# Small walking humanoid robot, sold as a kit

**Who and why**
- Schools, robot clubs and hobbyists buy it through education dealers. They build it themselves, program its motions, and enter it in walking and fighting contests.
- It falls often, so owners must be able to repair it at the bench.

**What it must do**
- 22 driven axes over head, waist, arms and legs.
- Walk, punch and kick; stand still on either foot.
- Trunk turns at least 80° each way; knees fold at least 115°.
- A joint turns 60° in 0.2 s or less, unloaded.
- Each hand carries 50 g and holds a 6 mm rod.
- Runs 15 minutes on a charge.

**Limits**
- At most 450 mm high, standing upright.
- At most 1.8 kg, ready to run.

**Use and surroundings**
- Dry indoor rooms, level floors.
- Any joint may be forced to its full torque in a fall. The structure must survive this.
- A fall on the chest must not load the battery.
- One switch on the robot cuts all drives.

**Must fit**
- 11.1 V hobby battery packs and their chargers, which owners already have. Packs are changed without tools.
- A PC, by USB. Exposed data contacts withstand 8 kV contact discharge to IEC 61000-4-2.

**Build and service**
- The owner assembles it with hand tools.
- Every broken piece can be replaced singly.

**Business**
- 800 kits a year.
- Mid-priced: cost matters, but not ahead of surviving falls.
- We are a small robotics firm with an assembly room, 3D printers and a few machine tools. Our suppliers cover machining, casting, sheet metal, plastics, rubber, springs, electronics and finishing.

# The design

## What one leg and one fall ask of a joint

I set hip to knee and knee to ankle at 65 mm each. The steady load that I size for is one leg with the knee bent 60°, which puts the knee 65 × sin 30° = 32.5 mm ahead of the weight. At the 1.8 kg limit, with both hands loaded and 0.17 kg of lower leg taken off:

- Knee: 1.73 kg × 9.81 × 0.0325 m = 0.55 N m.
- Ankle, sideways, with the weight 21 mm beside its axis: 1.9 × 9.81 × 0.021 = 0.39 N m.
- Shoulder, even if the arm's 0.17 kg all sat at the grip, 177 mm out: 0.22 × 9.81 × 0.177 = 0.38 N m.

A bus servo of 41 × 21 × 30 mm and 41.5 g gives 1.37 N m at stall. I take 40% of that, 0.55 N m, as what it can hold. It turns 430°/s, so 60° takes 0.14 s. The same servo drives all 22 axes. In a fall any of them may stall, so 1.37 N m is the load case for every bracket.

## Choices that shape the robot

| Question | Chosen | Alternative | Why it loses |
|---|---|---|---|
| Servo | 41.5 g, 22 × 41.5 = 913 g | 60 g class | 1.32 kg of servos + 0.59 kg planned for the rest = 1.91 kg |
| Pitch joints of the legs | Fork carried on both sides | One arm on the output shaft | The arm's middle is 18.5 mm off centre: 18.6 N × 0.0185 m = 0.34 N m bends the shaft at every step |
| Battery | In the chest | In the backpack | The 18 mm pack and its pads make a 35 mm backpack about 59 mm deep, with all the weight behind |
| Battery cover | Hinged and latched | Screwed | Needs a tool |
| Fork arms | Moulded | Milled aluminium | 16,000 a year, each with a serration or bearing seat to cut |

Standing height is 26 (ankle) + 41.7 + 65 + 65 + 41.7 (hip roll) + 114.1 (head servo) + 16.5 + 38 (visor) = 408 mm.

## Forks without backlash

A drive arm sits on the servo's 6 mm serration. An idler arm turns opposite it on a 3 × 8 × 4 mm flanged bearing, and a moulded base joins the two. Hubs push on 0.025 mm tight a side. One tooth is left out, so a hub fits in one position only.

Each arm locates in the base by two 3 mm pegs, 10 mm apart. At stall a peg sees 1.37 / 0.010 = 137 N, or 19 MPa in shear.

Fourteen joints are carried on both sides: ten forks, and four roll joints on a horn and a free horn. Head, waist, shoulder pitch, arm twist and hip yaw hang on the output shaft alone. This keeps them short, but their servo bearings take every knock. The servo's maker must state whether they stand a neighbour's 1.37 N m.

## A thigh that lets the knee fold

Two flat plates clamp the hip pitch and knee servos tail to tail. The tails lean forward by 8° and 27°, which bows the thigh forward and leaves room behind for the shin. The knee's range is 0 to 130°.

## Standing on one sole

The sole is 120 × 84 mm at its rim. Its middle lies 21 mm outside the ankle roll axis, so two soles stand side by side, 4 mm apart, with the legs straight. With the ankles 58 mm apart, the pelvis sways 29 + 21 = 50 mm to stand over the middle of one sole. The flat on the floor then reaches about 37 mm to each side.

## A trunk made of its servos

Two bent frames hold the waist, head and both shoulder servos between them. The chest tray goes on the front and the backpack, with the controller, on the rear.

The pack lies between foam pads squeezed to 3.2 mm. The cowl's rim stands on the tray all round, so a fall goes past the pack into the frame, unless the cowl's front bends in on the foam. The latch overlaps its catch by 1 mm. Both faces are undercut by 30°, so a push on the door from inside draws the latch deeper.

## Current and leads

- All servos stalled take 22 × 1.4 = 31 A, under the 40 A main fuse.
- Twelve chains hold two servos at most: 2.8 A, each on a 3 A resettable fuse.
- Walking takes about 3.5 A, and 1.0 Ah / 3.5 A = 17 minutes to a flat pack, or 14 with the usual fifth left in it.
- The main switch holds on the power transistor that feeds every servo.
- Each leg lead has 140 mm between backpack and pelvis. With the waist at 90° it needs an estimated 118 mm.

## Pieces and how they are made

| Pieces | Material | Process | What it asks of the shape |
|---|---|---|---|
| Fork arms, bases, horns, pelvis, head base | PA6-GF30 | Injection moulding | Draft; crush ribs in bearing seats |
| Brackets, thigh plates, shin frames, yokes, foot angles, trunk frames | Aluminium 5052-H32, 1.5 mm; hip yokes 2 mm | Laser, brake | Inside bends of 1.5 mm; 0.15 to 0.2 mm play a side |
| Tray, cowl, backpack, lid, visor, forearms, fists, arm seats | ABS | Injection moulding | 1.6 mm walls on the shells, 2 mm on the lid; crush ribs for the lamp |
| Soles | ABS | Injection moulding | 2 mm wall, flared rim |
| Controller | FR4 | Board assembly | USB on a tab |
| Servos, bearings, battery, plugs, screws | – | Bought | – |

At 1,600 to 3,200 of most brackets a year, laser and brake need no press tools. The moulded pieces carry serrations, bosses and curved covers that sheet can't give.

Two pieces are thicker than their neighbours, for falls:

- A stalled hip roll twists the hip yoke's web, which has two 2.2 mm screw holes off its width. In 1.5 mm sheet it would reach 3 × 1,370 / (13.6 × 1.5²) = 134 MPa in shear, and the sheet yields at about 111 MPa. In 2 mm sheet it reaches 3 × 1,370 / (13.6 × 2²) = 76 MPa.
- With 1.6 mm walls the backpack lid may yield at 1.1 to 1.4 N m if it alone stops the waist. Its walls are 2 mm, which in bending lifts the lower figure to 1.1 × (2 / 1.6)² = 1.7 N m and adds about 4 g. Only the wells round its screws keep 1.6 mm.

## Building and mending it

1. Address and centre the servos; press in the bearings.
2. Plug the trunk servos, close the frames round them, and add the pelvis.
3. Fit tray, battery, cowl and head.
4. Build the legs and arms link by link, and hang them on.
5. Fit backpack and controller, tie the leads, close the lid, and trim the zeros by USB.

Clinch nuts and the board's battery lead are fitted before the kit ships. To change the pack, press the latch, lift the cowl and the pack, and draw out the plug pair on its 35 mm of slack.

Three crush ribs hold the lamp in the visor, and it pushes out again. Glued in, a dead lamp would cost the owner a visor too.

## Check against the brief

| Target | Verdict |
|---|---|
| 22 axes | Met |
| Walk, punch, kick | To be tested |
| Stand on either foot | Balance met: the weight can be brought well inside one sole. How long the servos hold it is to be tested |
| Trunk 80°, knee 115° | Met: 90° each way, 130° |
| 60° in 0.2 s | Met: 0.14 s unloaded |
| 50 g in each hand | Met: 0.38 of 0.55 N m |
| 6 mm rod | Met for size: 7 mm holes and a 5.5 mm rubber bore; grip to be tested |
| 15 minutes | Missed by estimate: 14 with a fifth left in the pack. It needs 1.1 Ah, or a gait of 3.2 A; then to be tested |
| 450 mm | Met: 408 mm |
| 1.8 kg | Met: 1.5 kg planned, 1.59 kg with all pieces added up |
| Full torque in a fall | To be tested. By the sums above, the hip yoke reaches 76 of 111 MPa, and the backpack lid's walls hold to 1.7 N m against 1.37 N m at stall. Its 1.6 mm screw wells and the bearings of the one-sided joints are still to be worked out |
| Chest fall spares the battery | Not shown: the rim carries the load, but the cowl's front lies on the foam. Its bend has to be worked out, and ribs added if it presses the pack; drop to be tested |
| One switch | Met |
| 11.1 V packs, no tools | Met for packs of 70 × 35 × 18 mm with an XT60 plug, charged outside the robot on the owner's charger. Open for others: buyers must be asked which packs they have |
| USB, 8 kV | Clamped at the socket; to be tested |
| Hand tools, single replacement | To be tested in a trial build: made pieces are screwed or pinned, and the lamp is a push fit in the visor |
| 800 a year, mid-priced | Not shown: 17 moulds spread over 800 kits a year, and 22 servos in each kit, must be costed before release |

Weak spots, still open:

- Servos have no brakes, so the robot sags when switched off. The building guide must tell owners to hold it first.
- With a leg turned, rolled and swung to its limits and fully folded, the shin may brush a lead loop, which must be led clear.
- Some moulds have steep shut-offs, which the mould maker must approve, and pelvis and tray have sharp inside corners, which need radii before the moulds are cut.
- The 2.6 mm screws come in two lengths, which a builder can mix up: a 10 mm one would stick out 1.5 mm under the sole. They need marked bags.

design.py (build123d, millimetres) builds the pieces and their assembly, and ends with product, the parts list, where each made piece names the folder of its shop programs. Part 1 of 3:

FILE: design.py
"""A 22-axis kit humanoid: bus servos joined by moulded forks and bent aluminium brackets, under moulded covers.

In every link's own frame x points to the robot's left, -y forward and z up.
In a servo's frame z is the output shaft and x points to the tail of the case.
"""
import functools
import math
from collections import defaultdict

from build123d import *


# ---- Bus servo of the 41 x 21 x 30 size: 1.37 N m at stall, 0.14 s for 60 degrees at 11.1 V
NOSE, TAIL, SERVO_W = 10.5, 30.5, 21        # from the shaft to each end of the case, and its width
SERVO_MID = (TAIL - NOSE) / 2
LAND, DECK, DECK_W = 13, 15, 16             # from the middle to the screw lands and to the raised decks
CASE_R, CASE_EDGE = 2.5, 0.6                # the chamfer round each land leads the case into its bracket
HOLE_IN, HOLE_Y = 3, 8                      # M2 holes on 35 x 16, on both faces
NOSE_HOLES = [(HOLE_IN - NOSE, y) for y in (-HOLE_Y, HOLE_Y)]
TAIL_HOLES = [(TAIL - HOLE_IN, y) for y in (-HOLE_Y, HOLE_Y)]
SHAFT_SEAT, COLLAR = 15.7, 16.5             # the shaft's shoulder, where a hub seats, and the inner face of arms and horns
SPLINE_D, SPLINE_ROOT, SPLINE_TEETH, SPLINE_L = 6, 5.3, 20, 3.6     # the servo's 6 mm serration
SPLINE_PRESS, SPLINE_LEAD = 0.025, 0.4      # each hub pushes on this tight a side, over this chamfer
PLUG_SIZE = (9.5, 3.8, 6.5)                 # JST EH, three poles, 3 A
PLUG_X, PLUG_Y, PLUG_TOP, PLUG_Z = 20, 3.2, 12, 16.2    # two plugs in a bay on the idler side, and the level of a lead laid along the case
STALL_NM, RATED_NM, SERVO_SPEED = 1.37, 0.55, 430   # the rated torque is taken as 40% of stall; on one leg, hip and knee carry 0.5 N m
VOLTS, STALL_AMPS = 11.1, 1.4               # with gears that pass 65%

# ---- Idler bearing F693ZZ
BEARING_D, BEARING_W, FLANGE_D, FLANGE_W, INNER_RING_D = 8, 4, 9.5, 0.9, 4.4
SEAT_BORE, SEAT_RIBS = BEARING_D + 0.1, BEARING_D - 0.08      # six crush ribs take up the moulding's scatter

# ---- Holes and walls
CLEAR_M2, CLEAR_26, CLEAR_M3, HEAD_M3 = 2.2, 2.8, 3.2, 6.2
LOOSE_M2 = 2.4                              # where a bend lies between the holes
CLINCH_HOLE = 4.2                           # for self-clinching nuts M2.5
PILOT_2, PILOT_26, PILOT_L = 1.6, 2.1, 10   # for thread-forming screws
WALL, PLATE, DRAFT = 1.6, 2, 1             # moulded shells, and moulded plates on a servo's lands
SHEET, BEND_R = 1.5, 1.5                    # a stalled servo bends the webs to about 100 MPa, of 193 at yield
PLAY = 0.4                                  # round the servos' decks
EAR_PLAY, YOKE_PLAY = 0.15, 0.2             # a side, inside bent channels and the hip yoke, for the brake's scatter; the screws draw it shut

# ---- Forks and horns
ARM, ARM_W, ARM_T = 23, 16, 4               # from the shaft to the screw in the joint base
BASE_T, BASE_SCREW_X = 7, 7
BASE_EYE = 6                                # the hole in the middle of a joint base
FORK = ARM + BASE_T / 2                     # from the shaft to the face that the base is screwed to
ARM_END = FORK - 0.4                        # an arm's root, with its gate, stays clear of that face
PEG_D, PEG_HOLE, PEG_L, PEG_Y = 3, 2.94, 2, 5      # a push fit, so that a fork has no backlash
HOOK_X, HOOK_W, HOOK_GAP = 13, 5, 3.2       # the hook on an idler arm takes two flat leads
HORN_D, HORN_PCD = 16, 12
HORN_FACE = COLLAR + ARM_T
HUB_D, HUB_L = 9.6, COLLAR - SHAFT_SEAT     # under a drive arm or a horn
LONE_HUB = SPLINE_L + 3.2                   # waist and shoulder have no idler: a thick floor under the shaft screw

# ---- Brackets
WEB_GAP = 3.2                               # between a servo and a bracket's web, for screw heads
CHANNEL, YOKE_CHEEK = LAND + EAR_PLAY, HORN_FACE + YOKE_PLAY        # half widths inside
SIDE_WEB = SERVO_W / 2 + WEB_GAP
TAIL_WEB = TAIL + WEB_GAP
EAR = WEB_GAP + 2 * HOLE_IN                 # from the inside of a web to the end of its ears
YOKE_SHEET = 2                              # a stalled hip roll servo twists the yoke's web to 76 MPa in shear, of about 111 at yield
YOKE_H, YOKE_W, YOKE_SLOPE = 24, 18, 7.5    # the hip roll servo's tail swings up to this web at 45 degrees
HIP_BOW, KNEE_BOW = 8, 27                   # the tails of the two thigh servos lean forward by these angles
KNEE_KINK, ANKLE_KINK = 14, 12              # the knee fork and the ankle servo lean forward likewise
SHIN_FRONT, SHIN_REAR, KNEE_GUARD, GUARD_SLOT = 9, 14.5, 10, (20, 1.8)

# ---- Legs
HIP_X, THIGH, SHIN, ANKLE_H = 23, 65, 65, 26
CROSS = SIDE_WEB + SHEET + FORK             # from a roll axis to its pitch axis
SOLE_L, SOLE_W, SOLE_END_W, SOLE_R, SOLE_H, SOLE_T, SOLE_FLARE = 120, 84, 60, 18, 10, 2, 8
SOLE_OUT, SOLE_BACK = 21, 4                 # the sole's middle, from the ankle roll axis
SOLE_POST_H, SOLE_SCREW_X, ANGLE_SCREW_Y, ANGLE_FLANGE, ANGLE_TOE = 7, 16, 8, 12.5, 43

# ---- Pelvis and trunk; the trunk's frame lies between the shoulder pitch axes
YAW_Z = YOKE_H + YOKE_SHEET + HORN_FACE          # the hip yaw servos, over the hip roll axes
PELVIS_SKIRT, PELVIS_HUB = 12, 6.4          # the screw heads of trunk and pelvis pass each other 2.4 apart
CLIP_X, CLIP_Y, CLIP_H = 21.5, 35.3, 3      # a clip behind the pelvis for each leg's three leads
WAIST_LOOP_Y, WAIST_LOOP_Z = 48, {"left": -1, "right": -6}
WAIST_Z = YAW_Z + LAND + PELVIS_HUB + SHAFT_SEAT
WAIST_DROP = 32.5                           # the waist servo, under the head servo
SHOULDER_SERVO_X = 28
FRAME_FRONT, FRAME_REAR = -NOSE - WEB_GAP, TAIL_WEB
FRAME_X, FRAME_TOP, FRAME_SIDE_LOW = SHOULDER_SERVO_X + LAND, 11, -30
WINDOW_W, WINDOW_TOP, WINDOW_LOW = 36, 6, -23       # the leads' way into the backpack
COWL_SCREW_Z, COWL_SCREW_IN = -25, 7        # a screw in each side of each frame, this far from its web
FEED_X, FEED_Z, FEED_W, FEED_H = 19.5, -34.8, 16.4, 9       # the way from backpack to chest, which an XT60 plug passes
LIP = 0.8                                   # a moulding stands this far inside a frame's opening, and keeps the leads off its edge
PACK_SCREWS = [(s * x, z) for s in (-1, 1) for x, z in ((24, -2), (30, -23))]

# ---- Chest: a tray on the frames, and a cowl that swings up from it; x across, y up, z forward from the front frame
COWL_TOP, COWL_LOW, COWL_CHAMFER, COWL_WING_TOP = 12.5, -47.5, 14, -13
COWL_X = FRAME_X + SHEET + 0.1 + WALL
TRAY_DEPTH, COWL_STEP, COWL_SIDE_STEP = 10, 1.5, 1      # the seam, and how far the cowl stands inside the tray's outline
FLANK_L, FLANK_DRAFT = FRAME_REAR - FRAME_FRONT + SHEET, 0.55
FLANK_PANEL, FLANK_STRIPS = 0.4, ((-17.4, -14.6), (-21, -18.2), (-29, -21.8))       # a raised panel with two grooves
COWL_SCREW_DEPTHS = (SHEET + COWL_SCREW_IN, FLANK_L - COWL_SCREW_IN)
BAR_X, BAR_TOP = 7, 14.8                    # the two raised bars beside the neck, which end in the hinges
HINGE_X, HINGE_Y, HINGE_Z, HINGE_OPEN = 30, 13.9, 13, 90        # the lugs stand outside the sweep of the visor's nose
KNUCKLE_R, KNUCKLE_W, HINGE_LUG_W, PIN_D, PIN_L, HINGE_PLAY = 2.6, 5.6, 3, 2, 12, 0.2
PIN_BORE, KNURL_D, KNURL_TEETH = 2.05, 2.15, 12         # the solid pin slips through the lugs, and only its knurl's crests bite
LATCH_W, LATCH_ROOT, LATCH_BARB, LATCH_CATCH_Z = 8, -41, 1, 5.5         # pressed in by a thumb under the cowl
LATCH_UNDERCUT, LATCH_PLAY, LATCH_OPEN = 30, 0.3, 5     # from 24 degrees of undercut on, a push on the door draws the barb deeper
CATCH_W, CATCH_H = 16, 0.7                  # the band under the tray that carries the catch
BATTERY_SIZE, BATTERY_R, BATTERY_AT = (70, 35, 18), 3, (-4.5, -11)      # a stock 3-cell pack, set to one side for its leads
BATTERY_PLAY, BATTERY_LEAD_Y = 1, 2.5       # play on every side, since packs vary; the leads leave its end face at this height
PAD_SIZE, PAD_T = (56, 26), 3.2             # 5 mm of soft foam behind and before the pack presses with 6 N, and leaves it room to swell
COWL_DEPTH = 2 * (WALL + PAD_T) + BATTERY_SIZE[2]
BATTERY_PLUG, BATTERY_PLUG_AT, POLE_PITCH = (24, 8.1, 15.5), (2.5, -36), 7.2    # the XT60 pair, on edge under the battery
CRADLE_PLAY, RIB = 0.3, 1.2                 # it lies loose between ribs, and only the shut door keeps it there
SHELF_XS, SHELF_W = (-34, 2.5, 24), 8       # under the battery
BALANCE_PLUG, BALANCE_PLUG_AT = (7.5, 5.7, 12.3), (20, 11)              # JST XH, four poles: its size, and its x and z
BUS_LEAD, POWER_LEAD, FINE_LEAD = 1.4, 3, 0.9
POWER_BEND, POWER_BOW = 3 * POWER_LEAD, (-14, 22.5)     # the battery leads' least radius, and their bow in the trunk, across and up

# ---- Backpack
PACK_X, PACK_LOW_X, PACK_TOP, PACK_WAIST, PACK_LOW = 50, 41, 21, -24, -47
PACK_DEPTH, LID_DEPTH = 23, 12
LID_WALL = 2                                # the lid may have to stop a stalled waist alone
LUG_XS, LUG_W, LUG_TOP = (19, 43), 14, 32
LID_SCREWS = [(s * 42, z) for s in (-1, 1) for z in (13, -21)]
BOARD_W, BOARD_H, BOARD_T, BOARD_Z, BOARD_POST = 74, 46, 1.6, -21.5, 6
BOARD_HOLES = [(sx * (BOARD_W / 2 - 3.5), sy * (BOARD_H / 2 - 3.5)) for sx in (-1, 1) for sy in (-1, 1)]
SWITCH_HOLE, SWITCH_AT = (19.2, 12.9), 12
BUS_PITCH, BUS_Y = 5.6, 10.5                # a row of twelve sockets, one for each chain of servos
CHAINS = ("trunk", "hip", "thigh", "ankle", "elbow", "shoulder")        # of each side, from the middle outward
BUS_X = {chain: (k + 0.5) * BUS_PITCH for k, chain in enumerate(CHAINS)}
LEG_CHAINS, ARM_NOTCH_Z = CHAINS[1:4], {"elbow": PLUG_Y, "shoulder": PLUG_Y - BUS_PITCH}
NOTCH_W, NOTCH_DEPTH, LAMP_NOTCH_X = 3, 6, 31
PACK_BOSS = 0.8                             # under the heads of the screws into the frame
LEAD_HIGH, TIE_W = 26, 2.5                  # the leads in their notches, over the backpack's floor
MODULE_X, MODULE_Z = 26, 10                 # the receiver and the inertial sensor
SOCKETS = {"Bus socket": [(s * x, BUS_Y) for s in (-1, 1) for x in BUS_X.values()],     # the robot's left side first
           "Switch socket": [(13, 19.6)], "Lamp socket": [(-13, 19.6)],
           "Sensor socket": [(23, 19.6), (-23, 19.6)]}          # receiver, inertial sensor
SOCKET_SIZE = {"Bus socket": (10, 3.8, 8.1), "Switch socket": (5.9, 4.5, 8), "Lamp socket": (5.9, 4.5, 8), "Sensor socket": (9.9, 4.5, 8)}
SOCKET_PINS = {"Bus socket": (3, 2.5, 0.95, 90), "Switch socket": (2, 2, 0.75, 0),      # poles, pitch, hole and turn
               "Lamp socket": (2, 2, 0.75, 0), "Sensor socket": (4, 2, 0.75, 0)}        # of JST EH and PH headers
FEED_PADS, FEED_PAD_HOLE = [(-20 + s * POLE_PITCH / 2, -13) for s in (-1, 1)], 3        # minus and plus of the battery lead
FEED_TIE = (2.3, FEED_PADS[0][1] - POWER_LEAD / 2)      # a tie through two holes holds that lead to the board's underside
FEED_TIE_HOLE, FEED_TIE_HOLES = 3, [(FEED_TIE[0], FEED_TIE[1] + s * (POWER_LEAD + 0.75)) for s in (-1, 1)]
USB_SIZE, USB_MOUTH, USB_PEG_X, USB_PEG_HOLE = (7.7, 9.2, 3.9), 5.9, 2.2, 1     # USB mini-B: from its pegs to its mouth, and the pegs
USB_AT, USB_TAB_W, USB_TAB_TOP = (-LUG_XS[0], 35.7), 14, 40.2       # it opens upward into the left inner lug, on a tab of the board
USB_WINDOW = (11.2, 9)                      # the lug guides a mini-B plug's grip of 10.6 x 8.5, and takes a side pull off the socket

# ---- Arms
SHOULDER_HUB = 1                            # keeps the fork off the cowl
SHOULDER_X = SHOULDER_SERVO_X + COLLAR + SHOULDER_HUB + FORK
SEAT_T, SEAT_SKIRT = 7, 4
SEAT_SCREWS = [(-x, y) for x, y in NOSE_HOLES]
TWIST_DROP = TAIL_WEB + SHEET + SEAT_T + LAND       # the twist servo, under the shoulder roll axis
UPPER_ARM = TWIST_DROP + HORN_FACE + SHEET + SIDE_WEB
FOREARM_L, FOREARM_W, FOREARM_D = 40, 28, 22
FIST_L, FIST_D, FIST_DRAFT, GRIP_D, GRIP_AT = 34, 24, 1.5, 7, 20
FINGER_PITCH, FINGER_FROM, FINGER_GROOVE = 9, 10, (0.8, 0.4)        # two grooves run over the knuckles: their width and depth
GROMMET_HOLE, GROMMET_BORE = 8, 5.5         # the rubber grips a 6 mm rod with about 10 N

# ---- Head: (height, half width, nose) of the visor, from the neck up
VISOR = [(0, 16.5, -26), (6, 16.3, -24.5), (12, 16.1, -20), (18, 15.9, -11), (24, 15.7, 0), (30, 15.5, 12), (35, 15.3, 22), (38, 15.2, 28)]
VISOR_HEEL, VISOR_CREST, VISOR_WINDOW = 13, 35, (21, 7, 17)     # the window's width, front and rear
HEAD_W, HEAD_FRONT, HEAD_REAR, HEAD_SCREW = 29, -11, 13, (5, 7)     # the neck plate under the visor
LAMP_D, LAMP_Y, LAMP_Z = 3, -17, 9.5
LAMP_RIBS = LAMP_D - 0.1                    # between the crush ribs that hold the lamp
HEAD_WALL, HEAD_LEAD_Z = 2.2, 10            # the lamp's wires leave by a notch in the neck plate's rear wall

PELVIS_AT, PELVIS_TURN, PELVIS_LEAN = (0, 0, 206), -3, 8
FEET = {"left": (53, -73, 0, 8), "right": (-71, 39, 0, -33)}        # x and y of the ankle, lift, and where the toes point
POSE = {"waist": 22, "head": 20,
        "left shoulder pitch": 26, "left shoulder roll": 2, "left arm twist": -35, "left elbow": 90,
        "right shoulder pitch": 43, "right shoulder roll": -19, "right arm twist": -55, "right elbow": 108}
TRACK, FEET_Y, SWAY = 58, -16, 50
LUNGE = (40, -15)
SIDES = {"left": 1, "right": -1}
X, Y, Z = Vector(1, 0, 0), Vector(0, 1, 0), Vector(0, 0, 1)
ON_Z = (Align.CENTER, Align.CENTER, Align.MIN)


# ======================================================================== sketches that several pieces share
def polar(length, angle):
    return Vector(length, 0).rotate(Axis.Z, angle)


def horn_holes(turn=0):
    return [polar(HORN_PCD / 2, turn + 90 * k) for k in range(4)]


def serration(press=0.0):
    """The tooth on +x is left out, so a hub goes on in one position only. With the servo at mid-travel that gap points to its nose."""
    with BuildSketch() as sketch:
        Polygon(*[polar((SPLINE_ROOT if k % 2 else SPLINE_D) / 2 - press, k * 180 / SPLINE_TEETH) for k in range(1, 2 * SPLINE_TEETH)], align=None)
    return sketch.sketch


def spline_socket(seat):
    """The tight serration of a hub, with its lead-in, from the face that seats on the shaft's shoulder."""
    with BuildPart() as socket:
        extrude(serration(SPLINE_PRESS), SPLINE_L)
        Cone(SPLINE_D / 2 + 0.1, SPLINE_ROOT / 2 - 0.1, 0.55, align=ON_Z)
    return seat.location * socket.part


def feed_way(x, grow=0.0):
    """The opening for the battery lead."""
    return pad(x - FEED_W / 2 - grow, x + FEED_W / 2 + grow, FEED_Z - FEED_H / 2 - grow, FEED_Z + FEED_H / 2 + grow, 1.5 + grow)


def deck(play=PLAY):
    """The outline of a servo's deck, in the servo's frame."""
    with BuildSketch() as sketch:
        with Locations((SERVO_MID, 0)):
            SlotCenterToCenter(2 * SERVO_MID, DECK_W + 2 * play)
    return sketch.sketch


def pad(x0, x1, y0, y1, radius=0):
    """A rectangle between these edges."""
    with BuildSketch() as sketch:
        with Locations(((x0 + x1) / 2, (y0 + y1) / 2)):
            if radius:
                RectangleRounded(x1 - x0, y1 - y0, radius)
            else:
                Rectangle(x1 - x0, y1 - y0)
    return sketch.sketch


def symmetric(corners):
    """An outline about the y axis, from the corners (x, y, radius) of its right half, going up."""
    corners = [*corners, *[(-x, y, r) for x, y, r in reversed(corners)]]
    with BuildSketch() as sketch:
        Polygon(*[c[:2] for c in corners], align=None)
        for x, y, radius in corners:
            fillet(sketch.vertices().sort_by_distance((x, y, 0))[0], radius)
    return sketch.sketch


def bent(*corners, sheet=SHEET):
    """The section of a sheet whose inside runs through the corners, turning left at each."""
    inside = [Vector(c) for c in corners]
    normals = [(b - a).normalized().cross(Z) for a, b in zip(inside, inside[1:])]
    outside = [p + (m + n) * sheet / (1 + m.dot(n)) for p, m, n in zip(inside, normals[:1] + normals, normals + normals[-1:])]
    with BuildSketch() as sketch:
        Polygon(*outside, *reversed(inside), align=None)
        for line, radius in ((outside, BEND_R + sheet), (inside, BEND_R)):
            for corner in line[1:-1]:
                fillet(sketch.vertices().sort_by_distance(corner)[0], radius)
    return sketch.sketch


def ears(x0, x1, y0, y1):
    """A cheek that lies on a servo's lands and clears its deck, in the servo's frame."""
    with BuildSketch() as sketch:
        add(pad(x0, x1, y0, y1))
        add(deck(), mode=Mode.SUBTRACT)
        fillet(sketch.vertices().filter_by(lambda v: is_corner(sketch, v)), 0.9)
    return sketch.sketch


def is_corner(sketch, vertex):
    """Whether the outline turns sharply at this vertex."""
    a, b = [e.tangent_at(Vector(vertex)) for e in sketch.edges() if e.distance_to(vertex) < 1e-5]
    return a.cross(b).length > 0.1


def rod(d, start, way, length):
    """A cylinder from a point along a direction: a hole that lies across the piece."""
    return Solid.make_cylinder(d / 2, length, Plane(start, z_dir=way))


# ======================================================================== bought pieces
def make_servo_case():
    with BuildPart() as case:
        outline = pad(-NOSE, TAIL, -SERVO_W / 2, SERVO_W / 2, CASE_R)
        extrude(outline, LAND, both=True)
        chamfer(case.faces().filter_by(Axis.Z).edges(), CASE_EDGE)
        extrude(deck(0), DECK, both=True)
        chamfer(case.faces().sort_by(Axis.Z)[-1].edges(), 0.5)
        extrude(Plane.XY.offset(DECK) * pad(14, 23, -6, 6, 1), -0.2, mode=Mode.SUBTRACT)     # the label's recess
        for z in (-8, 6):                                       # seams of the three-part case
            with BuildSketch(Plane.XY.offset(z)):
                add(outline)
                add(pad(0.2 - NOSE, TAIL - 0.2, 0.2 - SERVO_W / 2, SERVO_W / 2 - 0.2, CASE_R - 0.2), mode=Mode.SUBTRACT)
            extrude(amount=0.4, mode=Mode.SUBTRACT)
        idler_side = Plane.XY.offset(-DECK)                     # the bay with two keyed sockets, open toward the tail
        extrude(idler_side * pad(PLUG_X - 7, TAIL, -6, 6), DECK - LAND, mode=Mode.SUBTRACT)
        extrude(idler_side * pad(PLUG_X - 7, PLUG_X + 6, -6, 6), DECK - PLUG_TOP + 2, mode=Mode.SUBTRACT)
        for y in (-PLUG_Y, PLUG_Y):
            add(Pos(PLUG_X, y, -PLUG_TOP) * Rot(X=180) * make_servo_plug(0.05), mode=Mode.SUBTRACT)
        add(rod(INNER_RING_D, (0, 0, -DECK), -Z, COLLAR - FLANGE_W - DECK))  # shoulder for the idler bearing
        add(rod(3, (0, 0, -COLLAR), Z, 7), mode=Mode.SUBTRACT)               # its M3 thread is in a metal axle
        add(rod(SPLINE_D + 0.1, (0, 0, DECK), -Z, 8.1), mode=Mode.SUBTRACT)
        for x, y in NOSE_HOLES + TAIL_HOLES:
            for s in (-1, 1):
                add(rod(2, (x, y, s * LAND), -s * Z, 7.5), mode=Mode.SUBTRACT)
    return case.part


def make_servo_output():
    with BuildPart() as output:
        top = SHAFT_SEAT + SPLINE_L - 0.1
        add(rod(SPLINE_D + 0.02, (0, 0, SHAFT_SEAT), Z, top - SHAFT_SEAT))
        chamfer(output.edges().sort_by(Axis.Z)[-1], SPLINE_LEAD)
        extrude(Plane.XY.offset(SHAFT_SEAT) * serration(), SPLINE_L, mode=Mode.INTERSECT)
        add(rod(8, (0, 0, SHAFT_SEAT), -Z, SHAFT_SEAT - DECK - 0.1))
        add(rod(SPLINE_D, (0, 0, DECK - 8), Z, 8.1))
        add(rod(3, (0, 0, HORN_FACE), -Z, 10.5), mode=Mode.SUBTRACT)
    return output.part


def make_servo_plug(play=0.0):
    """Its leads leave at z = 0. A cut corner keys it, and a ridge clicks into the socket."""
    length, width, height = PLUG_SIZE
    with BuildPart() as plug:
        with BuildSketch():
            Rectangle(length + 2 * play, width + 2 * play)
            chamfer(vertices().sort_by_distance((length, width, 0))[0], 1)
        extrude(amount=-height)
        chamfer(plug.edges().group_by(Axis.Z)[0], 0.3)
        with BuildSketch(Plane.YZ):
            with Locations((-width / 2 - play, 2 - height)):
                Polygon((0, -1.2), (0, play), (-0.3, play), (-0.3, -0.3), align=None)
        extrude(amount=2 + play, both=True)
    return plug.part


def make_inner_ring():
    with BuildPart() as ring:
        Cylinder(INNER_RING_D / 2, BEARING_W, align=ON_Z)
        Hole(1.5)
    return ring.part


def make_outer_ring():
    with BuildPart() as ring:
        Cylinder(BEARING_D / 2, BEARING_W, align=ON_Z)
        Cylinder(FLANGE_D / 2, FLANGE_W, align=ON_Z)
        Hole(INNER_RING_D / 2 + 0.03)
        with Locations((0, 0, 0), (0, 0, BEARING_W)):           # the shields lie below the faces
            Cylinder(3.3, 0.6, mode=Mode.SUBTRACT)
    return ring.part


def make_screw(d, length, head_d, head_h, point):
    """A pan head screw with a cross recess."""
    with BuildPart() as screw:
        with BuildSketch(Plane.XZ):
            Polygon((0, -length), (d / 2 - min(point, 0.4 * d), -length), (d / 2, point - length), (d / 2, 0), (head_d / 2, 0),
                    (head_d / 2, head_h / 2), (head_d / 3, head_h), (0, head_h), align=None)
        revolve(axis=Axis.Z)
        with BuildSketch(Plane.XY.offset(head_h)):
            Rectangle(head_d / 2, d / 4)
            Rectangle(d / 4, head_d / 2)
        extrude(amount=-head_h / 2, mode=Mode.SUBTRACT)
    return screw.part


def make_block(x, y, z, radius):
    """A unit in a case with rounded upright edges, standing on z = 0."""
    with BuildPart() as block:
        extrude(pad(-x / 2, x / 2, -y / 2, y / 2, radius), z)
    return block.part


def make_socket(kind):
    """A keyed header with its latched plug."""
    (width, depth, height), (poles, pitch, hole, _) = SOCKET_SIZE[kind], SOCKET_PINS[kind]
    with BuildPart() as socket:
        Box(width, depth, 0.6 * height, align=ON_Z)
        Box(width - 1, depth - 1.5, height, align=ON_Z)
        with Locations((0, depth / 2 - 0.6)):
            Box(width / 3, 1.2, 0.85 * height, align=ON_Z)
        with GridLocations(pitch, 0, poles, 1):
            Cylinder(hole / 2 - 0.12, 2 * (BOARD_T + 1.2))
    return socket.part


def make_usb_socket():
    """Stands on z = 0 with its pegs on the x axis, and opens toward -y."""
    width, length, height = USB_SIZE
    with BuildPart() as socket:
        extrude(pad(-width / 2, width / 2, -USB_MOUTH, length - USB_MOUTH), height)
        with BuildSketch(Plane.XZ.offset(USB_MOUTH)):
            with Locations((0, height / 2)):
                Trapezoid(6.9, 3.1, 80, rotation=180)
                Rectangle(4.6, 0.9, mode=Mode.SUBTRACT)
        extrude(amount=-6, mode=Mode.SUBTRACT)
        with Locations((-USB_PEG_X, 0), (USB_PEG_X, 0)):
            Cylinder(USB_PEG_HOLE / 2 - 0.1, 2)
    return socket.part


def make_switch():
    with BuildPart() as switch:
        extrude(pad(-9.5, 9.5, -6.35, 6.35), -11)
        extrude(pad(-10.5, 10.5, -7.5, 7.5), 2)
        with BuildSketch(Plane.XZ):
            Polygon((-8.3, 2), (8.3, 2), (8.3, 5), (0, 3), (-8.3, 3), align=None)
        extrude(amount=5, both=True)
        with Locations((-3.5, 0, -14), (3.5, 0, -14)):
            Box(0.8, 4.8, 6.2)
    return switch.part


def make_grommet():
    """Lines a hole in a wall that lies between z = 0 and z = WALL."""
    with BuildPart() as grommet:
        with Locations((0, 0, WALL / 2)):
            Cylinder(GROMMET_HOLE / 2 + 1, WALL + 2)
        Hole(GROMMET_BORE / 2)
        fillet(grommet.edges().filter_by(GeomType.CIRCLE), 0.6)
        with BuildSketch():
            Circle(GROMMET_HOLE)
            Circle(GROMMET_HOLE / 2, mode=Mode.SUBTRACT)
        extrude(amount=WALL, mode=Mode.SUBTRACT)
    return grommet.part


def make_hinge_pin():
    """A solid pin whose head bears on z = 0; a straight knurl under the head holds it in the outer lug."""
    with BuildPart() as pin:
        add(rod(PIN_D, (0, 0, -HINGE_LUG_W), -Z, PIN_L - HINGE_LUG_W))
        chamfer(pin.edges().sort_by(Axis.Z)[0], 0.3)
        with BuildSketch():
            Polygon(*[polar(PIN_D - KNURL_D / 2 if k % 2 else KNURL_D / 2, k * 180 / KNURL_TEETH) for k in range(2 * KNURL_TEETH)], align=None)
        extrude(amount=-HINGE_LUG_W)
        Cylinder(0.8 * PIN_D, 0.6, align=ON_Z)
        chamfer(pin.edges().sort_by(Axis.Z)[-1], 0.2)
    return pin.part


def make_battery():
    with BuildPart() as battery:
        Box(*BATTERY_SIZE, align=ON_Z)
        fillet(battery.edges(), BATTERY_R)
    return battery.part


def make_clinch_nut():
    with BuildPart() as nut:
        Cylinder(3.15, 1.5, align=ON_Z)
        Cylinder(CLINCH_HOLE / 2, 1.8)
        Hole(1.25)
    return nut.part


def make_cable_tie():
    """Drawn tight round a lead that runs along z, with its tail cut off."""
    with BuildPart() as tie:
        Cylinder(2.2, TIE_W)
        with Locations((3.4, 0)):
            Box(3.5, 4, TIE_W)
        Hole(1.2)
    return tie.part


def make_feed_tie():
    """Drawn tight through a board that lies on z = 0, round the two leads that run along x under it."""
    with BuildPart() as tie:
        with BuildSketch(Plane.YZ):
            add(pad(-POWER_LEAD - 1, POWER_LEAD + 1, -POWER_LEAD - 1, BOARD_T + 1, 1.2))
            add(pad(-POWER_LEAD, POWER_LEAD, -POWER_LEAD, BOARD_T, 0.2), mode=Mode.SUBTRACT)
        extrude(amount=TIE_W / 2, both=True)
        extrude(Plane.XY.offset(BOARD_T + 0.5) * pad(-2, 2, -2, 2), 3.5)
    return tie.part


def make_lamp():
    with BuildPart() as lamp:
        Cylinder(LAMP_D / 2, 5.2, align=ON_Z)
        fillet(lamp.edges().sort_by(Axis.Z)[-1], 1.4)
        Cylinder(1.9, 1, align=ON_Z)
        with Locations((-1.25, 0, -2), (1.25, 0, -2)):
            Box(0.5, 0.5, 4)
    return lamp.part


# ======================================================================== forks and horns, moulded in glass-filled nylon
def arm_blank():
    """What both arms of a fork share: the hub at the origin, the root along x, the inner face on z = 0."""
    with BuildPart() as arm:
        with BuildSketch():
            Circle(ARM_W / 2)
            add(pad(0, ARM_END, -ARM_W / 2, ARM_W / 2))
            fillet(vertices().group_by(Axis.X)[-1], 1.5)
        extrude(amount=ARM_T, taper=3 * DRAFT)
        chamfer(arm.faces().sort_by(Axis.Z)[-1].edges(), 0.6)
        extrude(pad(7, ARM - 5, -5.5, 5.5, 2), 1.6, taper=5, mode=Mode.SUBTRACT)
        with BuildSketch():
            with Locations((ARM, -PEG_Y), (ARM, PEG_Y)):
                Circle(PEG_D / 2)
        extrude(amount=-PEG_L)
        chamfer(arm.edges().group_by(Axis.Z)[0], 0.3)
        with Locations((ARM, 0)):
            Hole(CLEAR_26 / 2)
    return arm.part


def make_drive_arm():
    with BuildPart() as arm:
        add(arm_blank())
        add(rod(HUB_D, (0, 0, 0), -Z, HUB_L))
        add(spline_socket(Plane.XY.offset(-HUB_L)), mode=Mode.SUBTRACT)
        Hole(CLEAR_M3 / 2)
    return arm.part


def bearing_seat():
    """A bore with crush ribs, and a lead-in on the side of the bearing's flange."""
    with BuildPart() as seat:
        with BuildSketch():
            Circle(SEAT_BORE / 2)
            with PolarLocations(SEAT_RIBS / 2 + 0.5, 6, start_angle=30):
                Circle(0.5, mode=Mode.SUBTRACT)
        extrude(amount=ARM_T)
        Cone(SEAT_BORE / 2 + 0.3, SEAT_RIBS / 2 - 0.1, 0.55, align=ON_Z)
    return seat.part


def hook_window():
    """The way through the idler arm for the steel that forms the hook's underside."""
    with BuildPart() as window:
        extrude(pad(HOOK_X - 4, HOOK_X + 2.8, -HOOK_W / 2 - 0.3, HOOK_W / 2 + 0.3), ARM_T + HOOK_GAP)
    return window.part


def make_idler_arm():
    with BuildPart() as arm:
        add(arm_blank())
        add(bearing_seat(), mode=Mode.SUBTRACT)
        add(hook_window(), mode=Mode.SUBTRACT)
        with BuildSketch(Plane.XZ):                             # the flat lead is pressed in past the lip
            with Locations((HOOK_X, ARM_T)):
                Polygon((2.8, 0), (4.4, 0), (4.3, HOOK_GAP + 0.5), (3.6, HOOK_GAP + 1.2), (-3.2, HOOK_GAP + 1.2), (-3.8, HOOK_GAP + 0.6), (-3.8, 1.2),
                        (-3.2, 1.2), (-2.4, HOOK_GAP), (2.8, HOOK_GAP), align=None)
        extrude(amount=HOOK_W / 2, both=True)
    return arm.part


def base_blank(hub=0):
    """The bar between the arms of a fork, along x, cored from its seat on z = 0."""
    with BuildPart() as base:
        with BuildSketch(Plane.YZ):
            Trapezoid(ARM_W, BASE_T, 90 - DRAFT, align=(Align.CENTER, Align.MIN))
            fillet(vertices().group_by(Axis.Y)[-1], 1.2)
        extrude(amount=COLLAR, both=True)
        with BuildSketch():
            add(pad(-12.5, 12.5, -6.2, 6.2))
            with Locations((-BASE_SCREW_X - 5, 0), (BASE_SCREW_X + 5, 0)):
                SlotCenterToCenter(10, 5.3, mode=Mode.SUBTRACT)
            if hub:
                Circle(hub / 2, mode=Mode.SUBTRACT)
        extrude(amount=BASE_T - 2, taper=DRAFT, mode=Mode.SUBTRACT)
        for hole in base_end_holes():
            add(hole, mode=Mode.SUBTRACT)
    return base.part


def base_end_holes():
    return [rod(d, (s * COLLAR, y, BASE_T / 2), -s * X, depth) for s in (-1, 1)
            for d, y, depth in ((PILOT_26, 0, 6.8), (PEG_HOLE, -PEG_Y, PEG_L + 0.4), (PEG_HOLE, PEG_Y, PEG_L + 0.4))]


def make_joint_base():
    with BuildPart() as base:
        add(base_blank())
        Hole(BASE_EYE / 2)
        with Locations((-BASE_SCREW_X, 0), (BASE_SCREW_X, 0)):
            Hole(PILOT_26 / 2)
    return base.part


def make_shoulder_base():
    with BuildPart() as base:
        add(base_blank(hub=10))
        hub = SHOULDER_HUB + HUB_L
        add(rod(HUB_D, (0, 0, 0), -Z, hub))
        add(spline_socket(Plane.XY.offset(-hub)), mode=Mode.SUBTRACT)
        with Locations((0, 0, BASE_T)):
            CounterBoreHole(CLEAR_M3 / 2, HEAD_M3 / 2, BASE_T + hub - LONE_HUB)
    return base.part


def horn_blank():
    with BuildPart() as horn:
        Cone(HORN_D / 2, HORN_D / 2 - 0.1, ARM_T, align=ON_Z)
        chamfer(horn.edges().sort_by(Axis.Z)[-1], 0.5)      # leads it into the hip yoke
        with Locations(*horn_holes()):
            Hole(PILOT_2 / 2)
    return horn.part


def make_horn():
    with BuildPart() as horn:
        add(horn_blank())
        add(rod(HUB_D, (0, 0, 0), -Z, HUB_L))
        add(spline_socket(Plane.XY.offset(-HUB_L)), mode=Mode.SUBTRACT)
        Hole(CLEAR_M3 / 2)
    return horn.part


def make_free_horn():
    with BuildPart() as horn:
        add(horn_blank())
        add(bearing_seat(), mode=Mode.SUBTRACT)
    return horn.part


# ======================================================================== brackets, cut and bent from 5052 sheet
def side_channel():
    """A channel over a servo's long side (+y), with an ear at each corner, in the servo's frame."""
    with BuildPart() as channel:
        edge = SIDE_WEB - EAR
        extrude(Plane.YZ.offset(-NOSE) * bent((edge, -CHANNEL), (SIDE_WEB, -CHANNEL), (SIDE_WEB, CHANNEL), (edge, CHANNEL)), NOSE + TAIL)
        extrude(ears(-NOSE, TAIL, edge, 2 * SIDE_WEB), COLLAR, both=True, mode=Mode.INTERSECT)
        with Locations(NOSE_HOLES[1], TAIL_HOLES[1]):
            Hole(LOOSE_M2 / 2)
    return channel.part


def make_side_bracket():
    with BuildPart() as bracket:
        add(side_channel())
        for x in (-BASE_SCREW_X, BASE_SCREW_X):
            add(rod(CLEAR_26, (SERVO_MID + x, SIDE_WEB, 0), Y, SHEET), mode=Mode.SUBTRACT)
    return bracket.part


def horn_pattern(turn=0, centre=HEAD_M3):
    """The holes of a sheet that lies on a horn. Where a link hangs on one horn, the shaft screw bears on the sheet, which spreads its load."""
    with BuildSketch() as sketch:
        Circle(centre / 2)
        with Locations(*horn_holes(turn)):
            Circle(CLEAR_M2 / 2)
    return sketch.sketch


def make_elbow_bracket():
    with BuildPart() as bracket:
        add(side_channel())
        extrude(Plane.XZ.offset(-SIDE_WEB) * horn_pattern(0, CLEAR_M3), -SHEET, mode=Mode.SUBTRACT)
    return bracket.part


def make_tail_bracket():
    """A channel over the tail of the shoulder roll servo, in that servo's frame."""
    with BuildPart() as bracket:
        edge, half = TAIL_WEB - EAR, SERVO_W / 2 + 0.5
        extrude(Plane.XZ * bent((edge, -CHANNEL), (TAIL_WEB, -CHANNEL), (TAIL_WEB, CHANNEL), (edge, CHANNEL)), half, both=True)
        extrude(ears(edge, 2 * TAIL_WEB, -half, half), COLLAR, both=True, mode=Mode.INTERSECT)
        with Locations(*TAIL_HOLES):
            Hole(LOOSE_M2 / 2)
        for z, y in NOSE_HOLES + SEAT_SCREWS:
            add(rod(CLEAR_M2, (TAIL_WEB, y, z), X, SHEET), mode=Mode.SUBTRACT)
    return bracket.part


def at_hip(x, y):
    """A point of the hip pitch servo on the thigh plate, which has x toward the knee and y forward."""
    return Vector(x, y).rotate(Axis.Z, HIP_BOW)


def at_knee(x, y):
    return Vector(THIGH, 0) + Vector(-x, y).rotate(Axis.Z, -KNEE_BOW)


THIGH_HOLES = [*[at_hip(*h) for h in TAIL_HOLES], *[at_knee(*h) for h in (*TAIL_HOLES, NOSE_HOLES[1])]]


def make_thigh_plate():
    with BuildPart() as plate:
        with BuildSketch() as outline:
            Polygon(at_hip(8, -12.5), at_knee(8, -13), at_knee(8, 4.5), at_knee(-NOSE, 4.5), at_knee(-NOSE, 12), at_knee(TAIL, 12),
                    at_hip(TAIL, 12), at_hip(23, 12), at_hip(23, 0), at_hip(8, 0), align=None)
            add(Rot(Z=HIP_BOW) * deck(), mode=Mode.SUBTRACT)
            add(Pos(THIGH, 0) * Rot(Z=180 - KNEE_BOW) * deck(), mode=Mode.SUBTRACT)
            fillet(outline.vertices().filter_by(lambda v: is_corner(outline, v)), 0.9)
        extrude(amount=SHEET)
        with Locations(*THIGH_HOLES):
            Hole(CLEAR_M2 / 2)
    return plate.part


def on_shin(x, y):
    """A point of the ankle pitch servo (y rearward) on the shin frame's cheek, as (y, z) from the seat of the knee's base."""
    return Vector(0, FORK) + polar(SHIN, KNEE_KINK - 90) + Vector(x, -y).rotate(Axis.Z, 90 + KNEE_KINK + ANKLE_KINK)


def make_shin_frame():
    with BuildPart() as frame:
        channel = bent((CHANNEL, -FORK), (CHANNEL, -SHEET), (-CHANNEL, -SHEET), (-CHANNEL, -FORK))
        extrude(Plane.XZ.offset(SHIN_FRONT) * channel, -SHIN_FRONT - SHIN_REAR)
        with BuildSketch(Plane.YZ) as cheek:
            Polygon((SHIN_REAR, 5), (-SHIN_FRONT, 5), (-SHIN_FRONT, -12), on_shin(19, -12), on_shin(19, 12.5), (SHIN_REAR, -8), align=None)
            add(Pos(on_shin(0, 0)) * Rot(Z=90 + KNEE_KINK + ANKLE_KINK) * deck(), mode=Mode.SUBTRACT)
            fillet(cheek.vertices().filter_by(lambda v: is_corner(cheek, v)), 0.9)
            with Locations(*[on_shin(*h) for h in TAIL_HOLES]):
                Circle(LOOSE_M2 / 2, mode=Mode.SUBTRACT)
        extrude(amount=COLLAR, both=True, mode=Mode.INTERSECT)
        lip = -SHIN_FRONT - 1.5 * BEND_R                        # the guard in front of the knee's joint base
        extrude(Plane.YZ * bent((lip, 5), (lip, 0), (0, 0)), CHANNEL - 1.5 * BEND_R, both=True)
        extrude(Plane.XZ.offset(-lip) * pad(-CHANNEL - SHEET, CHANNEL + SHEET, BEND_R + 1, KNEE_GUARD, 1.5), SHEET)
        with BuildSketch(Plane.XZ.offset(-lip)):
            with Locations((0, KNEE_GUARD - 2.8)):
                SlotOverall(*GUARD_SLOT)
        extrude(amount=SHEET, mode=Mode.SUBTRACT)
        for x in (-BASE_SCREW_X, BASE_SCREW_X):
            add(rod(CLEAR_26, (x, 0, 0), -Z, SHEET), mode=Mode.SUBTRACT)
    return frame.part


def make_hip_yoke():
    """Hangs from the hip yaw horn and straddles the hip roll servo, whose axis is y."""
    with BuildPart() as yoke:
        half = [(YOKE_CHEEK, -YOKE_W), (YOKE_CHEEK, YOKE_H - YOKE_SLOPE), (YOKE_CHEEK - YOKE_SLOPE, YOKE_H)]
        extrude(Plane.YZ * bent(*half, *[(-y, z) for y, z in reversed(half)], sheet=YOKE_SHEET), YOKE_W / 2, both=True)
        with BuildSketch(Plane.XZ):
            Circle(YOKE_W / 2)
            add(pad(-YOKE_W / 2, YOKE_W / 2, 0, 2 * YOKE_H))
            add(horn_pattern(), mode=Mode.SUBTRACT)
        extrude(amount=2 * HORN_FACE, both=True, mode=Mode.INTERSECT)
        extrude(Plane.XY.offset(YOKE_H) * horn_pattern(45, CLEAR_M3), YOKE_SHEET, mode=Mode.SUBTRACT)
    return yoke.part


def make_foot_angle(hand=1):
    """The triangular cheek on an ankle roll horn, at the origin, and its flange for the sole toward -y."""
    with BuildPart() as angle:
        top = SOLE_POST_H + SHEET - ANKLE_H
        extrude(Plane.YZ.offset(-YOKE_W / 2) * bent((-ANGLE_FLANGE, top), (-SHEET, top), (-SHEET, YOKE_W)), YOKE_W / 2 + ANGLE_TOE)
        with BuildSketch(Plane.XZ):
            toe = Vector(ANGLE_TOE, top + 2.5)
            touch = polar(YOKE_W / 2, math.degrees(math.atan2(toe.Y, toe.X) + math.acos(YOKE_W / 2 / toe.length)))
            Polygon((-YOKE_W / 2, 0), (-YOKE_W / 2, -ANKLE_H), (ANGLE_TOE, -ANKLE_H), toe, touch, align=None)
            Circle(YOKE_W / 2)
            add(horn_pattern(), mode=Mode.SUBTRACT)
        extrude(amount=2 * ANGLE_FLANGE, both=True, mode=Mode.INTERSECT)
        fillet(angle.edges().filter_by(Axis.Z).group_by(Axis.Y)[0], 3)
        for x in (-SOLE_SCREW_X, SOLE_SCREW_X):
            add(rod(CLEAR_26, (SOLE_OUT + x, -ANGLE_SCREW_Y, top), -Z, SHEET), mode=Mode.SUBTRACT)
        if hand < 0:
            mirror(about=Plane.YZ, mode=Mode.REPLACE)
    return angle.part


def make_foot_angle_mirrored():
    return make_foot_angle(-1)


def trunk_servos():
    """The four trunk servos in a trunk frame's own coordinates (y up, z toward the other frame): left, right, head, waist."""
    return [Plane((x, y, NOSE + WEB_GAP), x_dir=Z, z_dir=out)
            for x, y, out in ((-SHOULDER_SERVO_X, 0, -X), (SHOULDER_SERVO_X, 0, X), (0, 0, Y), (0, -WAIST_DROP, -Y))]


def trunk_frame_nuts():
    """The seats of the clinch nuts inside a trunk frame: two for the cowl, and four that the rear frame takes for the backpack."""
    return [*[Plane((s * FRAME_X, COWL_SCREW_Z, COWL_SCREW_IN), x_dir=Z, z_dir=-s * X) for s in (-1, 1)],
            *[Plane((x, y, 0), x_dir=X, z_dir=Z) for x, y in PACK_SCREWS]]


def make_trunk_frame():
    """Front and rear wall of the trunk: a tray with a flange for each of the four servos."""
    with BuildPart() as frame:
        low, half, side = -WAIST_DROP - LAND, SERVO_W / 2 + 0.5, FRAME_X - BEND_R
        extrude(Plane.XZ.offset(-FRAME_TOP) * bent((-FRAME_X, EAR), (-FRAME_X, 0), (FRAME_X, 0), (FRAME_X, EAR)), FRAME_TOP - FRAME_SIDE_LOW)
        extrude(Plane.YZ * bent((low, EAR), (low, 0), (LAND, 0), (LAND, EAR)), half, both=True)
        extrude(symmetric([(29, low + 2, 3), (side - 1, FRAME_SIDE_LOW - 4, 1), (side - 1, 0, 1)]), -SHEET)
        fillet(frame.faces().group_by(Axis.Z)[-1].edges().filter_by(lambda e: e.length < 2 * SHEET and abs(e.center().Y - FRAME_SIDE_LOW) > 1), 1.5)
        for s in (-1, 1):                                       # the lugs for the cowl's nuts
            with BuildSketch(Plane.YZ.offset(s * FRAME_X)):
                add(pad(FRAME_SIDE_LOW, 2 * COWL_SCREW_Z - FRAME_SIDE_LOW, EAR / 2, COWL_SCREW_IN + 5, 1.5))
            extrude(amount=s * SHEET)
        for servo in trunk_servos():
            with BuildSketch(servo.offset(LAND)):
                add(deck())
                with Locations(*NOSE_HOLES):
                    Circle(LOOSE_M2 / 2)
            extrude(amount=SHEET, mode=Mode.SUBTRACT)
        extrude(pad(-WINDOW_W / 2, WINDOW_W / 2, WINDOW_LOW, WINDOW_TOP, 4), -SHEET, mode=Mode.SUBTRACT)
        for s in (-1, 1):
            extrude(feed_way(s * FEED_X, LIP), -SHEET, mode=Mode.SUBTRACT)
        for seat in trunk_frame_nuts():
            add(rod(CLINCH_HOLE, seat.origin, -seat.z_dir, SHEET), mode=Mode.SUBTRACT)
    return frame.part


# ======================================================================== moulded shells; each opens toward z = 0 or is drawn from it
def sole_body(inset=0.0):
    with BuildPart() as body:
        with BuildSketch(Plane.XY.offset(SOLE_H)):
            with BuildLine():
                x, y, side, end = SOLE_END_W / 2 - 0.8 * inset, SOLE_L / 2 - 4 - 0.9 * inset, SOLE_W / 2 - inset, SOLE_L / 2 - inset
                ThreePointArc((x, -y), (side, 0), (x, y))
                ThreePointArc((x, y), (0, end), (-x, y))
                ThreePointArc((-x, y), (-side, 0), (-x, -y))
                ThreePointArc((-x, -y), (0, -end), (x, -y))
            make_face()
            fillet(vertices(), SOLE_R - inset)
        extrude(amount=inset - SOLE_H)
        draft(body.faces().filter_by(GeomType.CYLINDER), Plane.XY.offset(SOLE_H), -SOLE_FLARE)
        fillet(body.edges().group_by(Axis.Z)[0], 4 - inset)
    return body.part


SOLE_SCREWS = [(sx * SOLE_SCREW_X, sy * (HORN_FACE + ANGLE_SCREW_Y) - SOLE_BACK) for sx in (-1, 1) for sy in (-1, 1)]

def make_sole():
    with BuildPart() as sole:
        add(sole_body())
        add(sole_body(SOLE_T), mode=Mode.SUBTRACT)
        with BuildSketch(Plane.XY.offset(SOLE_T - 0.5)):        # posts and ribs under the foot angles
            with Locations(*SOLE_SCREWS):
                Circle(3)
                Rectangle(1.4, 13)
            with Locations(*[(0, y) for x, y in SOLE_SCREWS if x > 0]):
                Rectangle(2 * (ANGLE_TOE - SOLE_OUT) + 14, 1.4)
        extrude(amount=SOLE_POST_H - SOLE_T + 0.5, taper=DRAFT)
        with Locations(*SOLE_SCREWS):
            Hole(PILOT_26 / 2)
    return sole.part


def pelvis_body(inset=0.0):
    with BuildPart() as body:
        grow = 2.4 - inset
        outline = pad(-HIP_X - SERVO_W / 2 - grow, HIP_X + SERVO_W / 2 + grow, -NOSE - grow, TAIL + grow, CASE_R + grow)
        extrude(Plane.XY.offset(-PELVIS_SKIRT) * outline, PELVIS_SKIRT + PLATE - inset, taper=DRAFT)
    return body.part


def yaw_servos():
    """The hip yaw servos under the pelvis, whose z = 0 lies on their lands."""
    return [Plane((s * HIP_X, 0, -LAND), x_dir=Y, z_dir=-Z) for s in SIDES.values()]


def make_pelvis():
    with BuildPart() as pelvis:
        add(pelvis_body())
        chamfer(pelvis.edges().group_by(Axis.Z)[-1], 0.8)
        add(pelvis_body(PLATE), mode=Mode.SUBTRACT)
        rib = HIP_X - SERVO_W / 2 - 1.1
        with BuildSketch(Plane.XY.offset(0.5)):                 # ribs beside the servos and out from the hub
            for x in (-rib, rib):
                add(pad(x - 0.9, x + 0.9, -NOSE - 1, TAIL + 1))
            for y in (-6, 6, 19):
                add(pad(-rib, rib, y - 0.8, y + 0.8))
        extrude(amount=8, dir=-Z, taper=DRAFT)
        with BuildSketch(Plane.XY.offset(-PELVIS_SKIRT)):       # the leads are pressed in through each clip's mouth
            for x in (-CLIP_X, CLIP_X):
                add(Pos(x, CLIP_Y) * pad(-4.2, 4.2, -3.8, 3.8, 1.5))
                add(Pos(x, CLIP_Y) * pad(-2.7, 2.7, -6, 2.3, 0.8), mode=Mode.SUBTRACT)
                add(Pos(x, CLIP_Y) * pad(-0.6, 0.6, 0, 6), mode=Mode.SUBTRACT)
        extrude(amount=CLIP_H, taper=DRAFT)
        with Locations((0, 0, PELVIS_HUB - LONE_HUB)):
            Cone(5.5, 5.35, LONE_HUB, align=ON_Z)
        add(spline_socket(Plane((0, 0, PELVIS_HUB), x_dir=-Y, z_dir=-Z)), mode=Mode.SUBTRACT)
        Hole(CLEAR_M3 / 2)
        for servo in yaw_servos():
            with BuildSketch(servo.offset(-LAND)):
                add(deck())
                add(pad(SERVO_MID, 2 * TAIL, -5.6, 5.6))        # the leads leave at the rear
                with Locations(*NOSE_HOLES, *TAIL_HOLES):
                    Circle(CLEAR_M2 / 2)
            extrude(amount=-PLATE, mode=Mode.SUBTRACT)
    return pelvis.part


def make_arm_seat():
    """Lies on the lands of the twist servo (z = 0, tail along x) and carries the tail bracket on its nose."""
    with BuildPart() as seat:
        half, nose = SERVO_W / 2 + 0.5, NOSE + 1
        extrude(pad(-nose, TAIL, -half, half, 2.5), PLATE, taper=DRAFT)
        extrude(pad(-nose, nose, -half, half, 2.5), SEAT_T, taper=DRAFT)
        for y in (-half - 0.7, half + 0.7):                     # cheeks that grip the servo's sides
            cheek = pad(2, TAIL - 3, y - 1, y + 1)
            extrude(cheek, SEAT_T, taper=DRAFT)
            extrude(cheek, SEAT_SKIRT, dir=-Z, taper=DRAFT)
        extrude(deck(), DECK - LAND + 0.2, mode=Mode.SUBTRACT)
        extrude(pad(SERVO_MID, 2 * TAIL, -5.6, 5.6), PLATE, mode=Mode.SUBTRACT)      # the leads leave at the rear
        extrude(pad(-4.5, 4.5, -6, 6, 2), SEAT_T, taper=-DRAFT, mode=Mode.SUBTRACT)
        with Locations(*NOSE_HOLES, *TAIL_HOLES):
            Cone(CLEAR_M2 / 2, CLEAR_M2 / 2 + 0.1, SEAT_T, align=ON_Z, mode=Mode.SUBTRACT)
        with Locations(*SEAT_SCREWS):
            Hole(PILOT_2 / 2)
    return seat.part


def post_core(height):
    """The hollow of a tall post for a 2.6 mm screw: a wide pin from below meets the pilot's pin."""
    with BuildPart() as core:
        Cone(1.7, 1.35, height - PILOT_L, align=ON_Z)
        with Locations((0, 0, height - PILOT_L)):
            Cone(PILOT_26 / 2 - 0.1, PILOT_26 / 2, PILOT_L, align=ON_Z)
    return core.part


def forearm_body(inset=0.0):
    with BuildPart() as body:
        x, y = FOREARM_W / 2 - inset, FOREARM_D / 2 - inset
        extrude(Plane.XY.offset(FOREARM_L) * pad(-x, x, -y, y, 3.5 - inset), FOREARM_L - inset, dir=-Z, taper=DRAFT)
    return body.part


def make_forearm():
    """A box on the elbow's joint base (z = 0), with a hollow post for the fist's screw."""
    with BuildPart() as forearm:
        add(forearm_body())
        chamfer(forearm.edges().group_by(Axis.Z)[0], 0.6)
        add(forearm_body(WALL), mode=Mode.SUBTRACT)
        Cone(3.3, 2.7, FOREARM_L, align=ON_Z)
        add(post_core(FOREARM_L), mode=Mode.SUBTRACT)
        with Locations((-BASE_SCREW_X, 0), (BASE_SCREW_X, 0)):
            Hole(CLEAR_26 / 2)
    return forearm.part


@functools.cache
def fist_body(inset=0.0):
    with BuildPart() as body:
        x, y = FOREARM_W / 2 - inset, FIST_D / 2 - inset
        extrude(pad(-x, x, -y, y, 6.5 - inset), FIST_L - inset, taper=FIST_DRAFT)
        fillet(body.edges().group_by(Axis.Z)[-1], 4.5 - inset)
    return body.part


def fist_well(inset=0.0):
    """The slot between the knuckles, down to the screw's seat."""
    with BuildPart() as well:
        with BuildSketch(Plane.XY.offset(FIST_L)):
            SlotOverall(13 + 2 * inset, 6.6 + 2 * inset)
        extrude(amount=FIST_L - PLATE + inset, dir=-Z, taper=DRAFT)
    return well.part


def fist_ribs():
    """Four ribs that reach into the forearm's mouth and clock the fist."""
    with BuildPart() as ribs:
        mouth = FOREARM_D / 2 - WALL - 0.15
        with BuildSketch(Plane.XY.offset(FIST_L)):
            with GridLocations(14, 2 * mouth + 1, 2, 2):
                Rectangle(1.8, 4.6)
        extrude(amount=FIST_L + 2.5, dir=-Z, taper=0.6)
        spigot = extrude(pad(-FOREARM_W / 2, FOREARM_W / 2, -mouth, mouth), 3, dir=-Z, taper=3 * DRAFT, mode=Mode.PRIVATE)
        add(fist_body(WALL / 2) + spigot, mode=Mode.INTERSECT)
    return ribs.part


def finger_grooves():
    with BuildPart() as grooves:
        width, depth = FINGER_GROOVE
        with BuildSketch(Plane.XY.offset(FINGER_FROM)), GridLocations(0, FINGER_PITCH, 1, 2):
            Rectangle(2 * FOREARM_W, width)
        extrude(amount=FIST_L, taper=-FLANK_DRAFT)
        add(fist_body(depth), mode=Mode.SUBTRACT)
    return grooves.part


def grip_holes():
    """The way for a 6 mm rod, from each side; the outer wall on -y takes a grommet."""
    start = (0, 0, GRIP_AT)
    return [rod(GRIP_D, start, -Y, FIST_D) + rod(GROMMET_HOLE, (0, -FIST_D / 3, GRIP_AT), -Y, FIST_D), rod(GRIP_D, start, Y, FIST_D)]


def make_fist():
    with BuildPart() as fist:
        add(fist_body())
        add(fist_body(WALL), mode=Mode.SUBTRACT)
        add(fist_well(WALL))
        add(rod(6, (0, 0, 0), Z, PLATE))
        add(fist_ribs())
        add([fist_well(), finger_grooves()], mode=Mode.SUBTRACT)
        Hole(CLEAR_26 / 2)
        add(grip_holes(), mode=Mode.SUBTRACT)
    return fist.part


def cowl_outline(side, top, low):
    """The cowl seen from the front, with its edges drawn in by these amounts."""
    x, y = COWL_X - side, COWL_LOW + low
    return symmetric([(x - COWL_CHAMFER + side / 2, y, 8), (x, y + COWL_CHAMFER - side / 2, 7), (x, COWL_TOP - top, 6.5 - side / 4)])


@functools.cache
def tray_body(inset=0.0):
    """From the seam back over the front frame (z = 0), and on as the flanks to the rear frame."""
    with BuildPart() as body:
        face = Plane.XY.offset(TRAY_DEPTH - inset) * cowl_outline(inset, inset, inset)
        extrude(face, TRAY_DEPTH - inset + FLANK_L, dir=-Z, taper=-FLANK_DRAFT)
    return body.part


def tray_cutouts():
    """What the flanks leave open: the shoulders above, the waist below."""
    with BuildPart() as cut:
        with BuildSketch(Plane.YZ):
            Polygon((COWL_WING_TOP, 0), (COWL_WING_TOP - 1, -60), (40, -60), (40, 0), align=None)
            Polygon((-80, 0), (-80, -60), (COWL_LOW + 11, -60), (COWL_LOW + 6, 0), align=None)
        extrude(amount=60, both=True)
    return cut.part


POCKET_END, POCKET_STOP = (BATTERY_AT[0] + s * (BATTERY_SIZE[0] / 2 + BATTERY_PLAY) for s in (-1, 1))
POCKET_LOW, POCKET_TOP = (BATTERY_AT[1] + s * (BATTERY_SIZE[1] / 2 + BATTERY_PLAY) for s in (-1, 1))
BAY_LOW = BATTERY_PLUG_AT[1] - BATTERY_PLUG[1] / 2 - CRADLE_PLAY
WELL_X = COWL_X - COWL_SIDE_STEP - WALL - 0.1
LATCH_Y = COWL_LOW + COWL_STEP
CATCH_Y = LATCH_Y - 0.2


def tray_well():
    """The battery's pocket, as wide as the cowl's inside: the leads turn down beside the pack's end, into the bay under it."""
    with BuildPart() as well:
        corner = COWL_CHAMFER - 5.5
        outline = symmetric([(WELL_X - corner, BAY_LOW, 6), (WELL_X, BAY_LOW + corner, 6), (WELL_X, POCKET_TOP, 1.5)])
        extrude(Plane.XY.offset(WALL) * outline, TRAY_DEPTH - WALL, taper=-FLANK_DRAFT)
    return well.part


def tray_hollows():
    """They core the tray's rim from behind, over and under the well."""
    with BuildPart() as hollows:
        with BuildSketch(Plane.XY.offset(TRAY_DEPTH - WALL)):
            add(pad(2.2 - WELL_X, WELL_X - 2.2, POCKET_TOP + WALL, COWL_TOP))
            add(pad(9.5 - WELL_X, WELL_X - 9.5, COWL_LOW, BAY_LOW - WALL))
        extrude(amount=TRAY_DEPTH - WALL, dir=-Z, taper=-FLANK_DRAFT)
        extrude(pad(-2 * COWL_X, 2 * COWL_X, 2 * COWL_LOW, 2 * COWL_TOP), -FLANK_L)
        add(tray_body(WALL), mode=Mode.INTERSECT)
    return hollows.part


def well_ribs():
    """Shelves under the pack, a stop at each of its ends, and one at each end of the XT60 pair."""
    with BuildSketch() as ribs:
        with Locations(*[(x, POCKET_LOW - WALL / 2) for x in SHELF_XS]):
            RectangleRounded(SHELF_W, WALL, 0.5)
        with Locations((POCKET_STOP + WALL / 2, BATTERY_AT[1] - 4)):
            RectangleRounded(WALL, 2 * SHELF_W, 0.5)
        with Locations((POCKET_END - 1, BATTERY_AT[1])), GridLocations(0, BATTERY_SIZE[1] / 2, 1, 2):
            Rectangle(2, RIB)
        with Locations((BATTERY_PLUG_AT[0], BAY_LOW + 0.7)), GridLocations(BATTERY_PLUG[0] + 2 * CRADLE_PLAY + RIB, 0, 2, 1):
            Rectangle(RIB, 3)
    return ribs.sketch


def tray_bars(inset=0.0):
    """The two hollow bars on the tray's top."""
    with BuildPart() as bars:
        for s in (-1, 1):
            x0, x1 = sorted((s * (BAR_X + inset), s * (HINGE_X - PIN_L / 2 + 1 - inset)))
            outline = pad(x0, x1, COWL_TOP - 1 - inset, BAR_TOP - inset, 1.2 - inset / 2)
            extrude(Plane.XY.offset(TRAY_DEPTH - inset) * outline, TRAY_DEPTH - inset, dir=-Z, taper=-FLANK_DRAFT)
    return bars.part


def hinge_lugs():
    """A pair of lugs at each hinge, round the cowl's knuckle."""
    with BuildPart() as lugs:
        for x in (s * HINGE_X + t * (PIN_L - HINGE_LUG_W) / 2 for s in (-1, 1) for t in (-1, 1)):
            with BuildSketch():
                with Locations((x, HINGE_Y)):
                    Rectangle(HINGE_LUG_W + 0.25, 2 * KNUCKLE_R + 0.25)
            extrude(amount=HINGE_Z + KNUCKLE_R, taper=FLANK_DRAFT)
        with BuildSketch(Plane.YZ):
            add(pad(HINGE_Y - 5, HINGE_Y + 5, 0, HINGE_Z))
            with Locations((HINGE_Y, HINGE_Z)):
                Circle(KNUCKLE_R)
        extrude(amount=COWL_X, both=True, mode=Mode.INTERSECT)
    return lugs.part


def hinge_holes(d):
    return [rod(d, (s * (HINGE_X - PIN_L / 2 - 0.5), HINGE_Y, HINGE_Z), s * X, COWL_X) for s in (-1, 1)]


def on_barb(out, play=0.0):
    """A point (y, z) of the barb's undercut face, so far out from the catch's edge; with play, of the catch's face."""
    return CATCH_Y - out, LATCH_CATCH_Z + play + out * math.tan(math.radians(LATCH_UNDERCUT))


def latch_slot():
    """The latch's way in from the front. Its outer side leans as the barb swings about the hinge, and leads it in."""
    with BuildPart() as slot:
        half, edge, inner = LATCH_W / 2 + 0.5, on_barb(0, LATCH_PLAY), LATCH_Y + WALL + 1.8
        with BuildSketch(Plane.YZ):
            Polygon(edge, (inner - 0.2, edge[1]), (inner, TRAY_DEPTH), (CATCH_Y - 0.5, TRAY_DEPTH), align=None)
        extrude(amount=LATCH_W, both=True)
        extrude(pad(-half, half, 2 * COWL_LOW, 0), TRAY_DEPTH, taper=-DRAFT, mode=Mode.INTERSECT)
    return slot.part
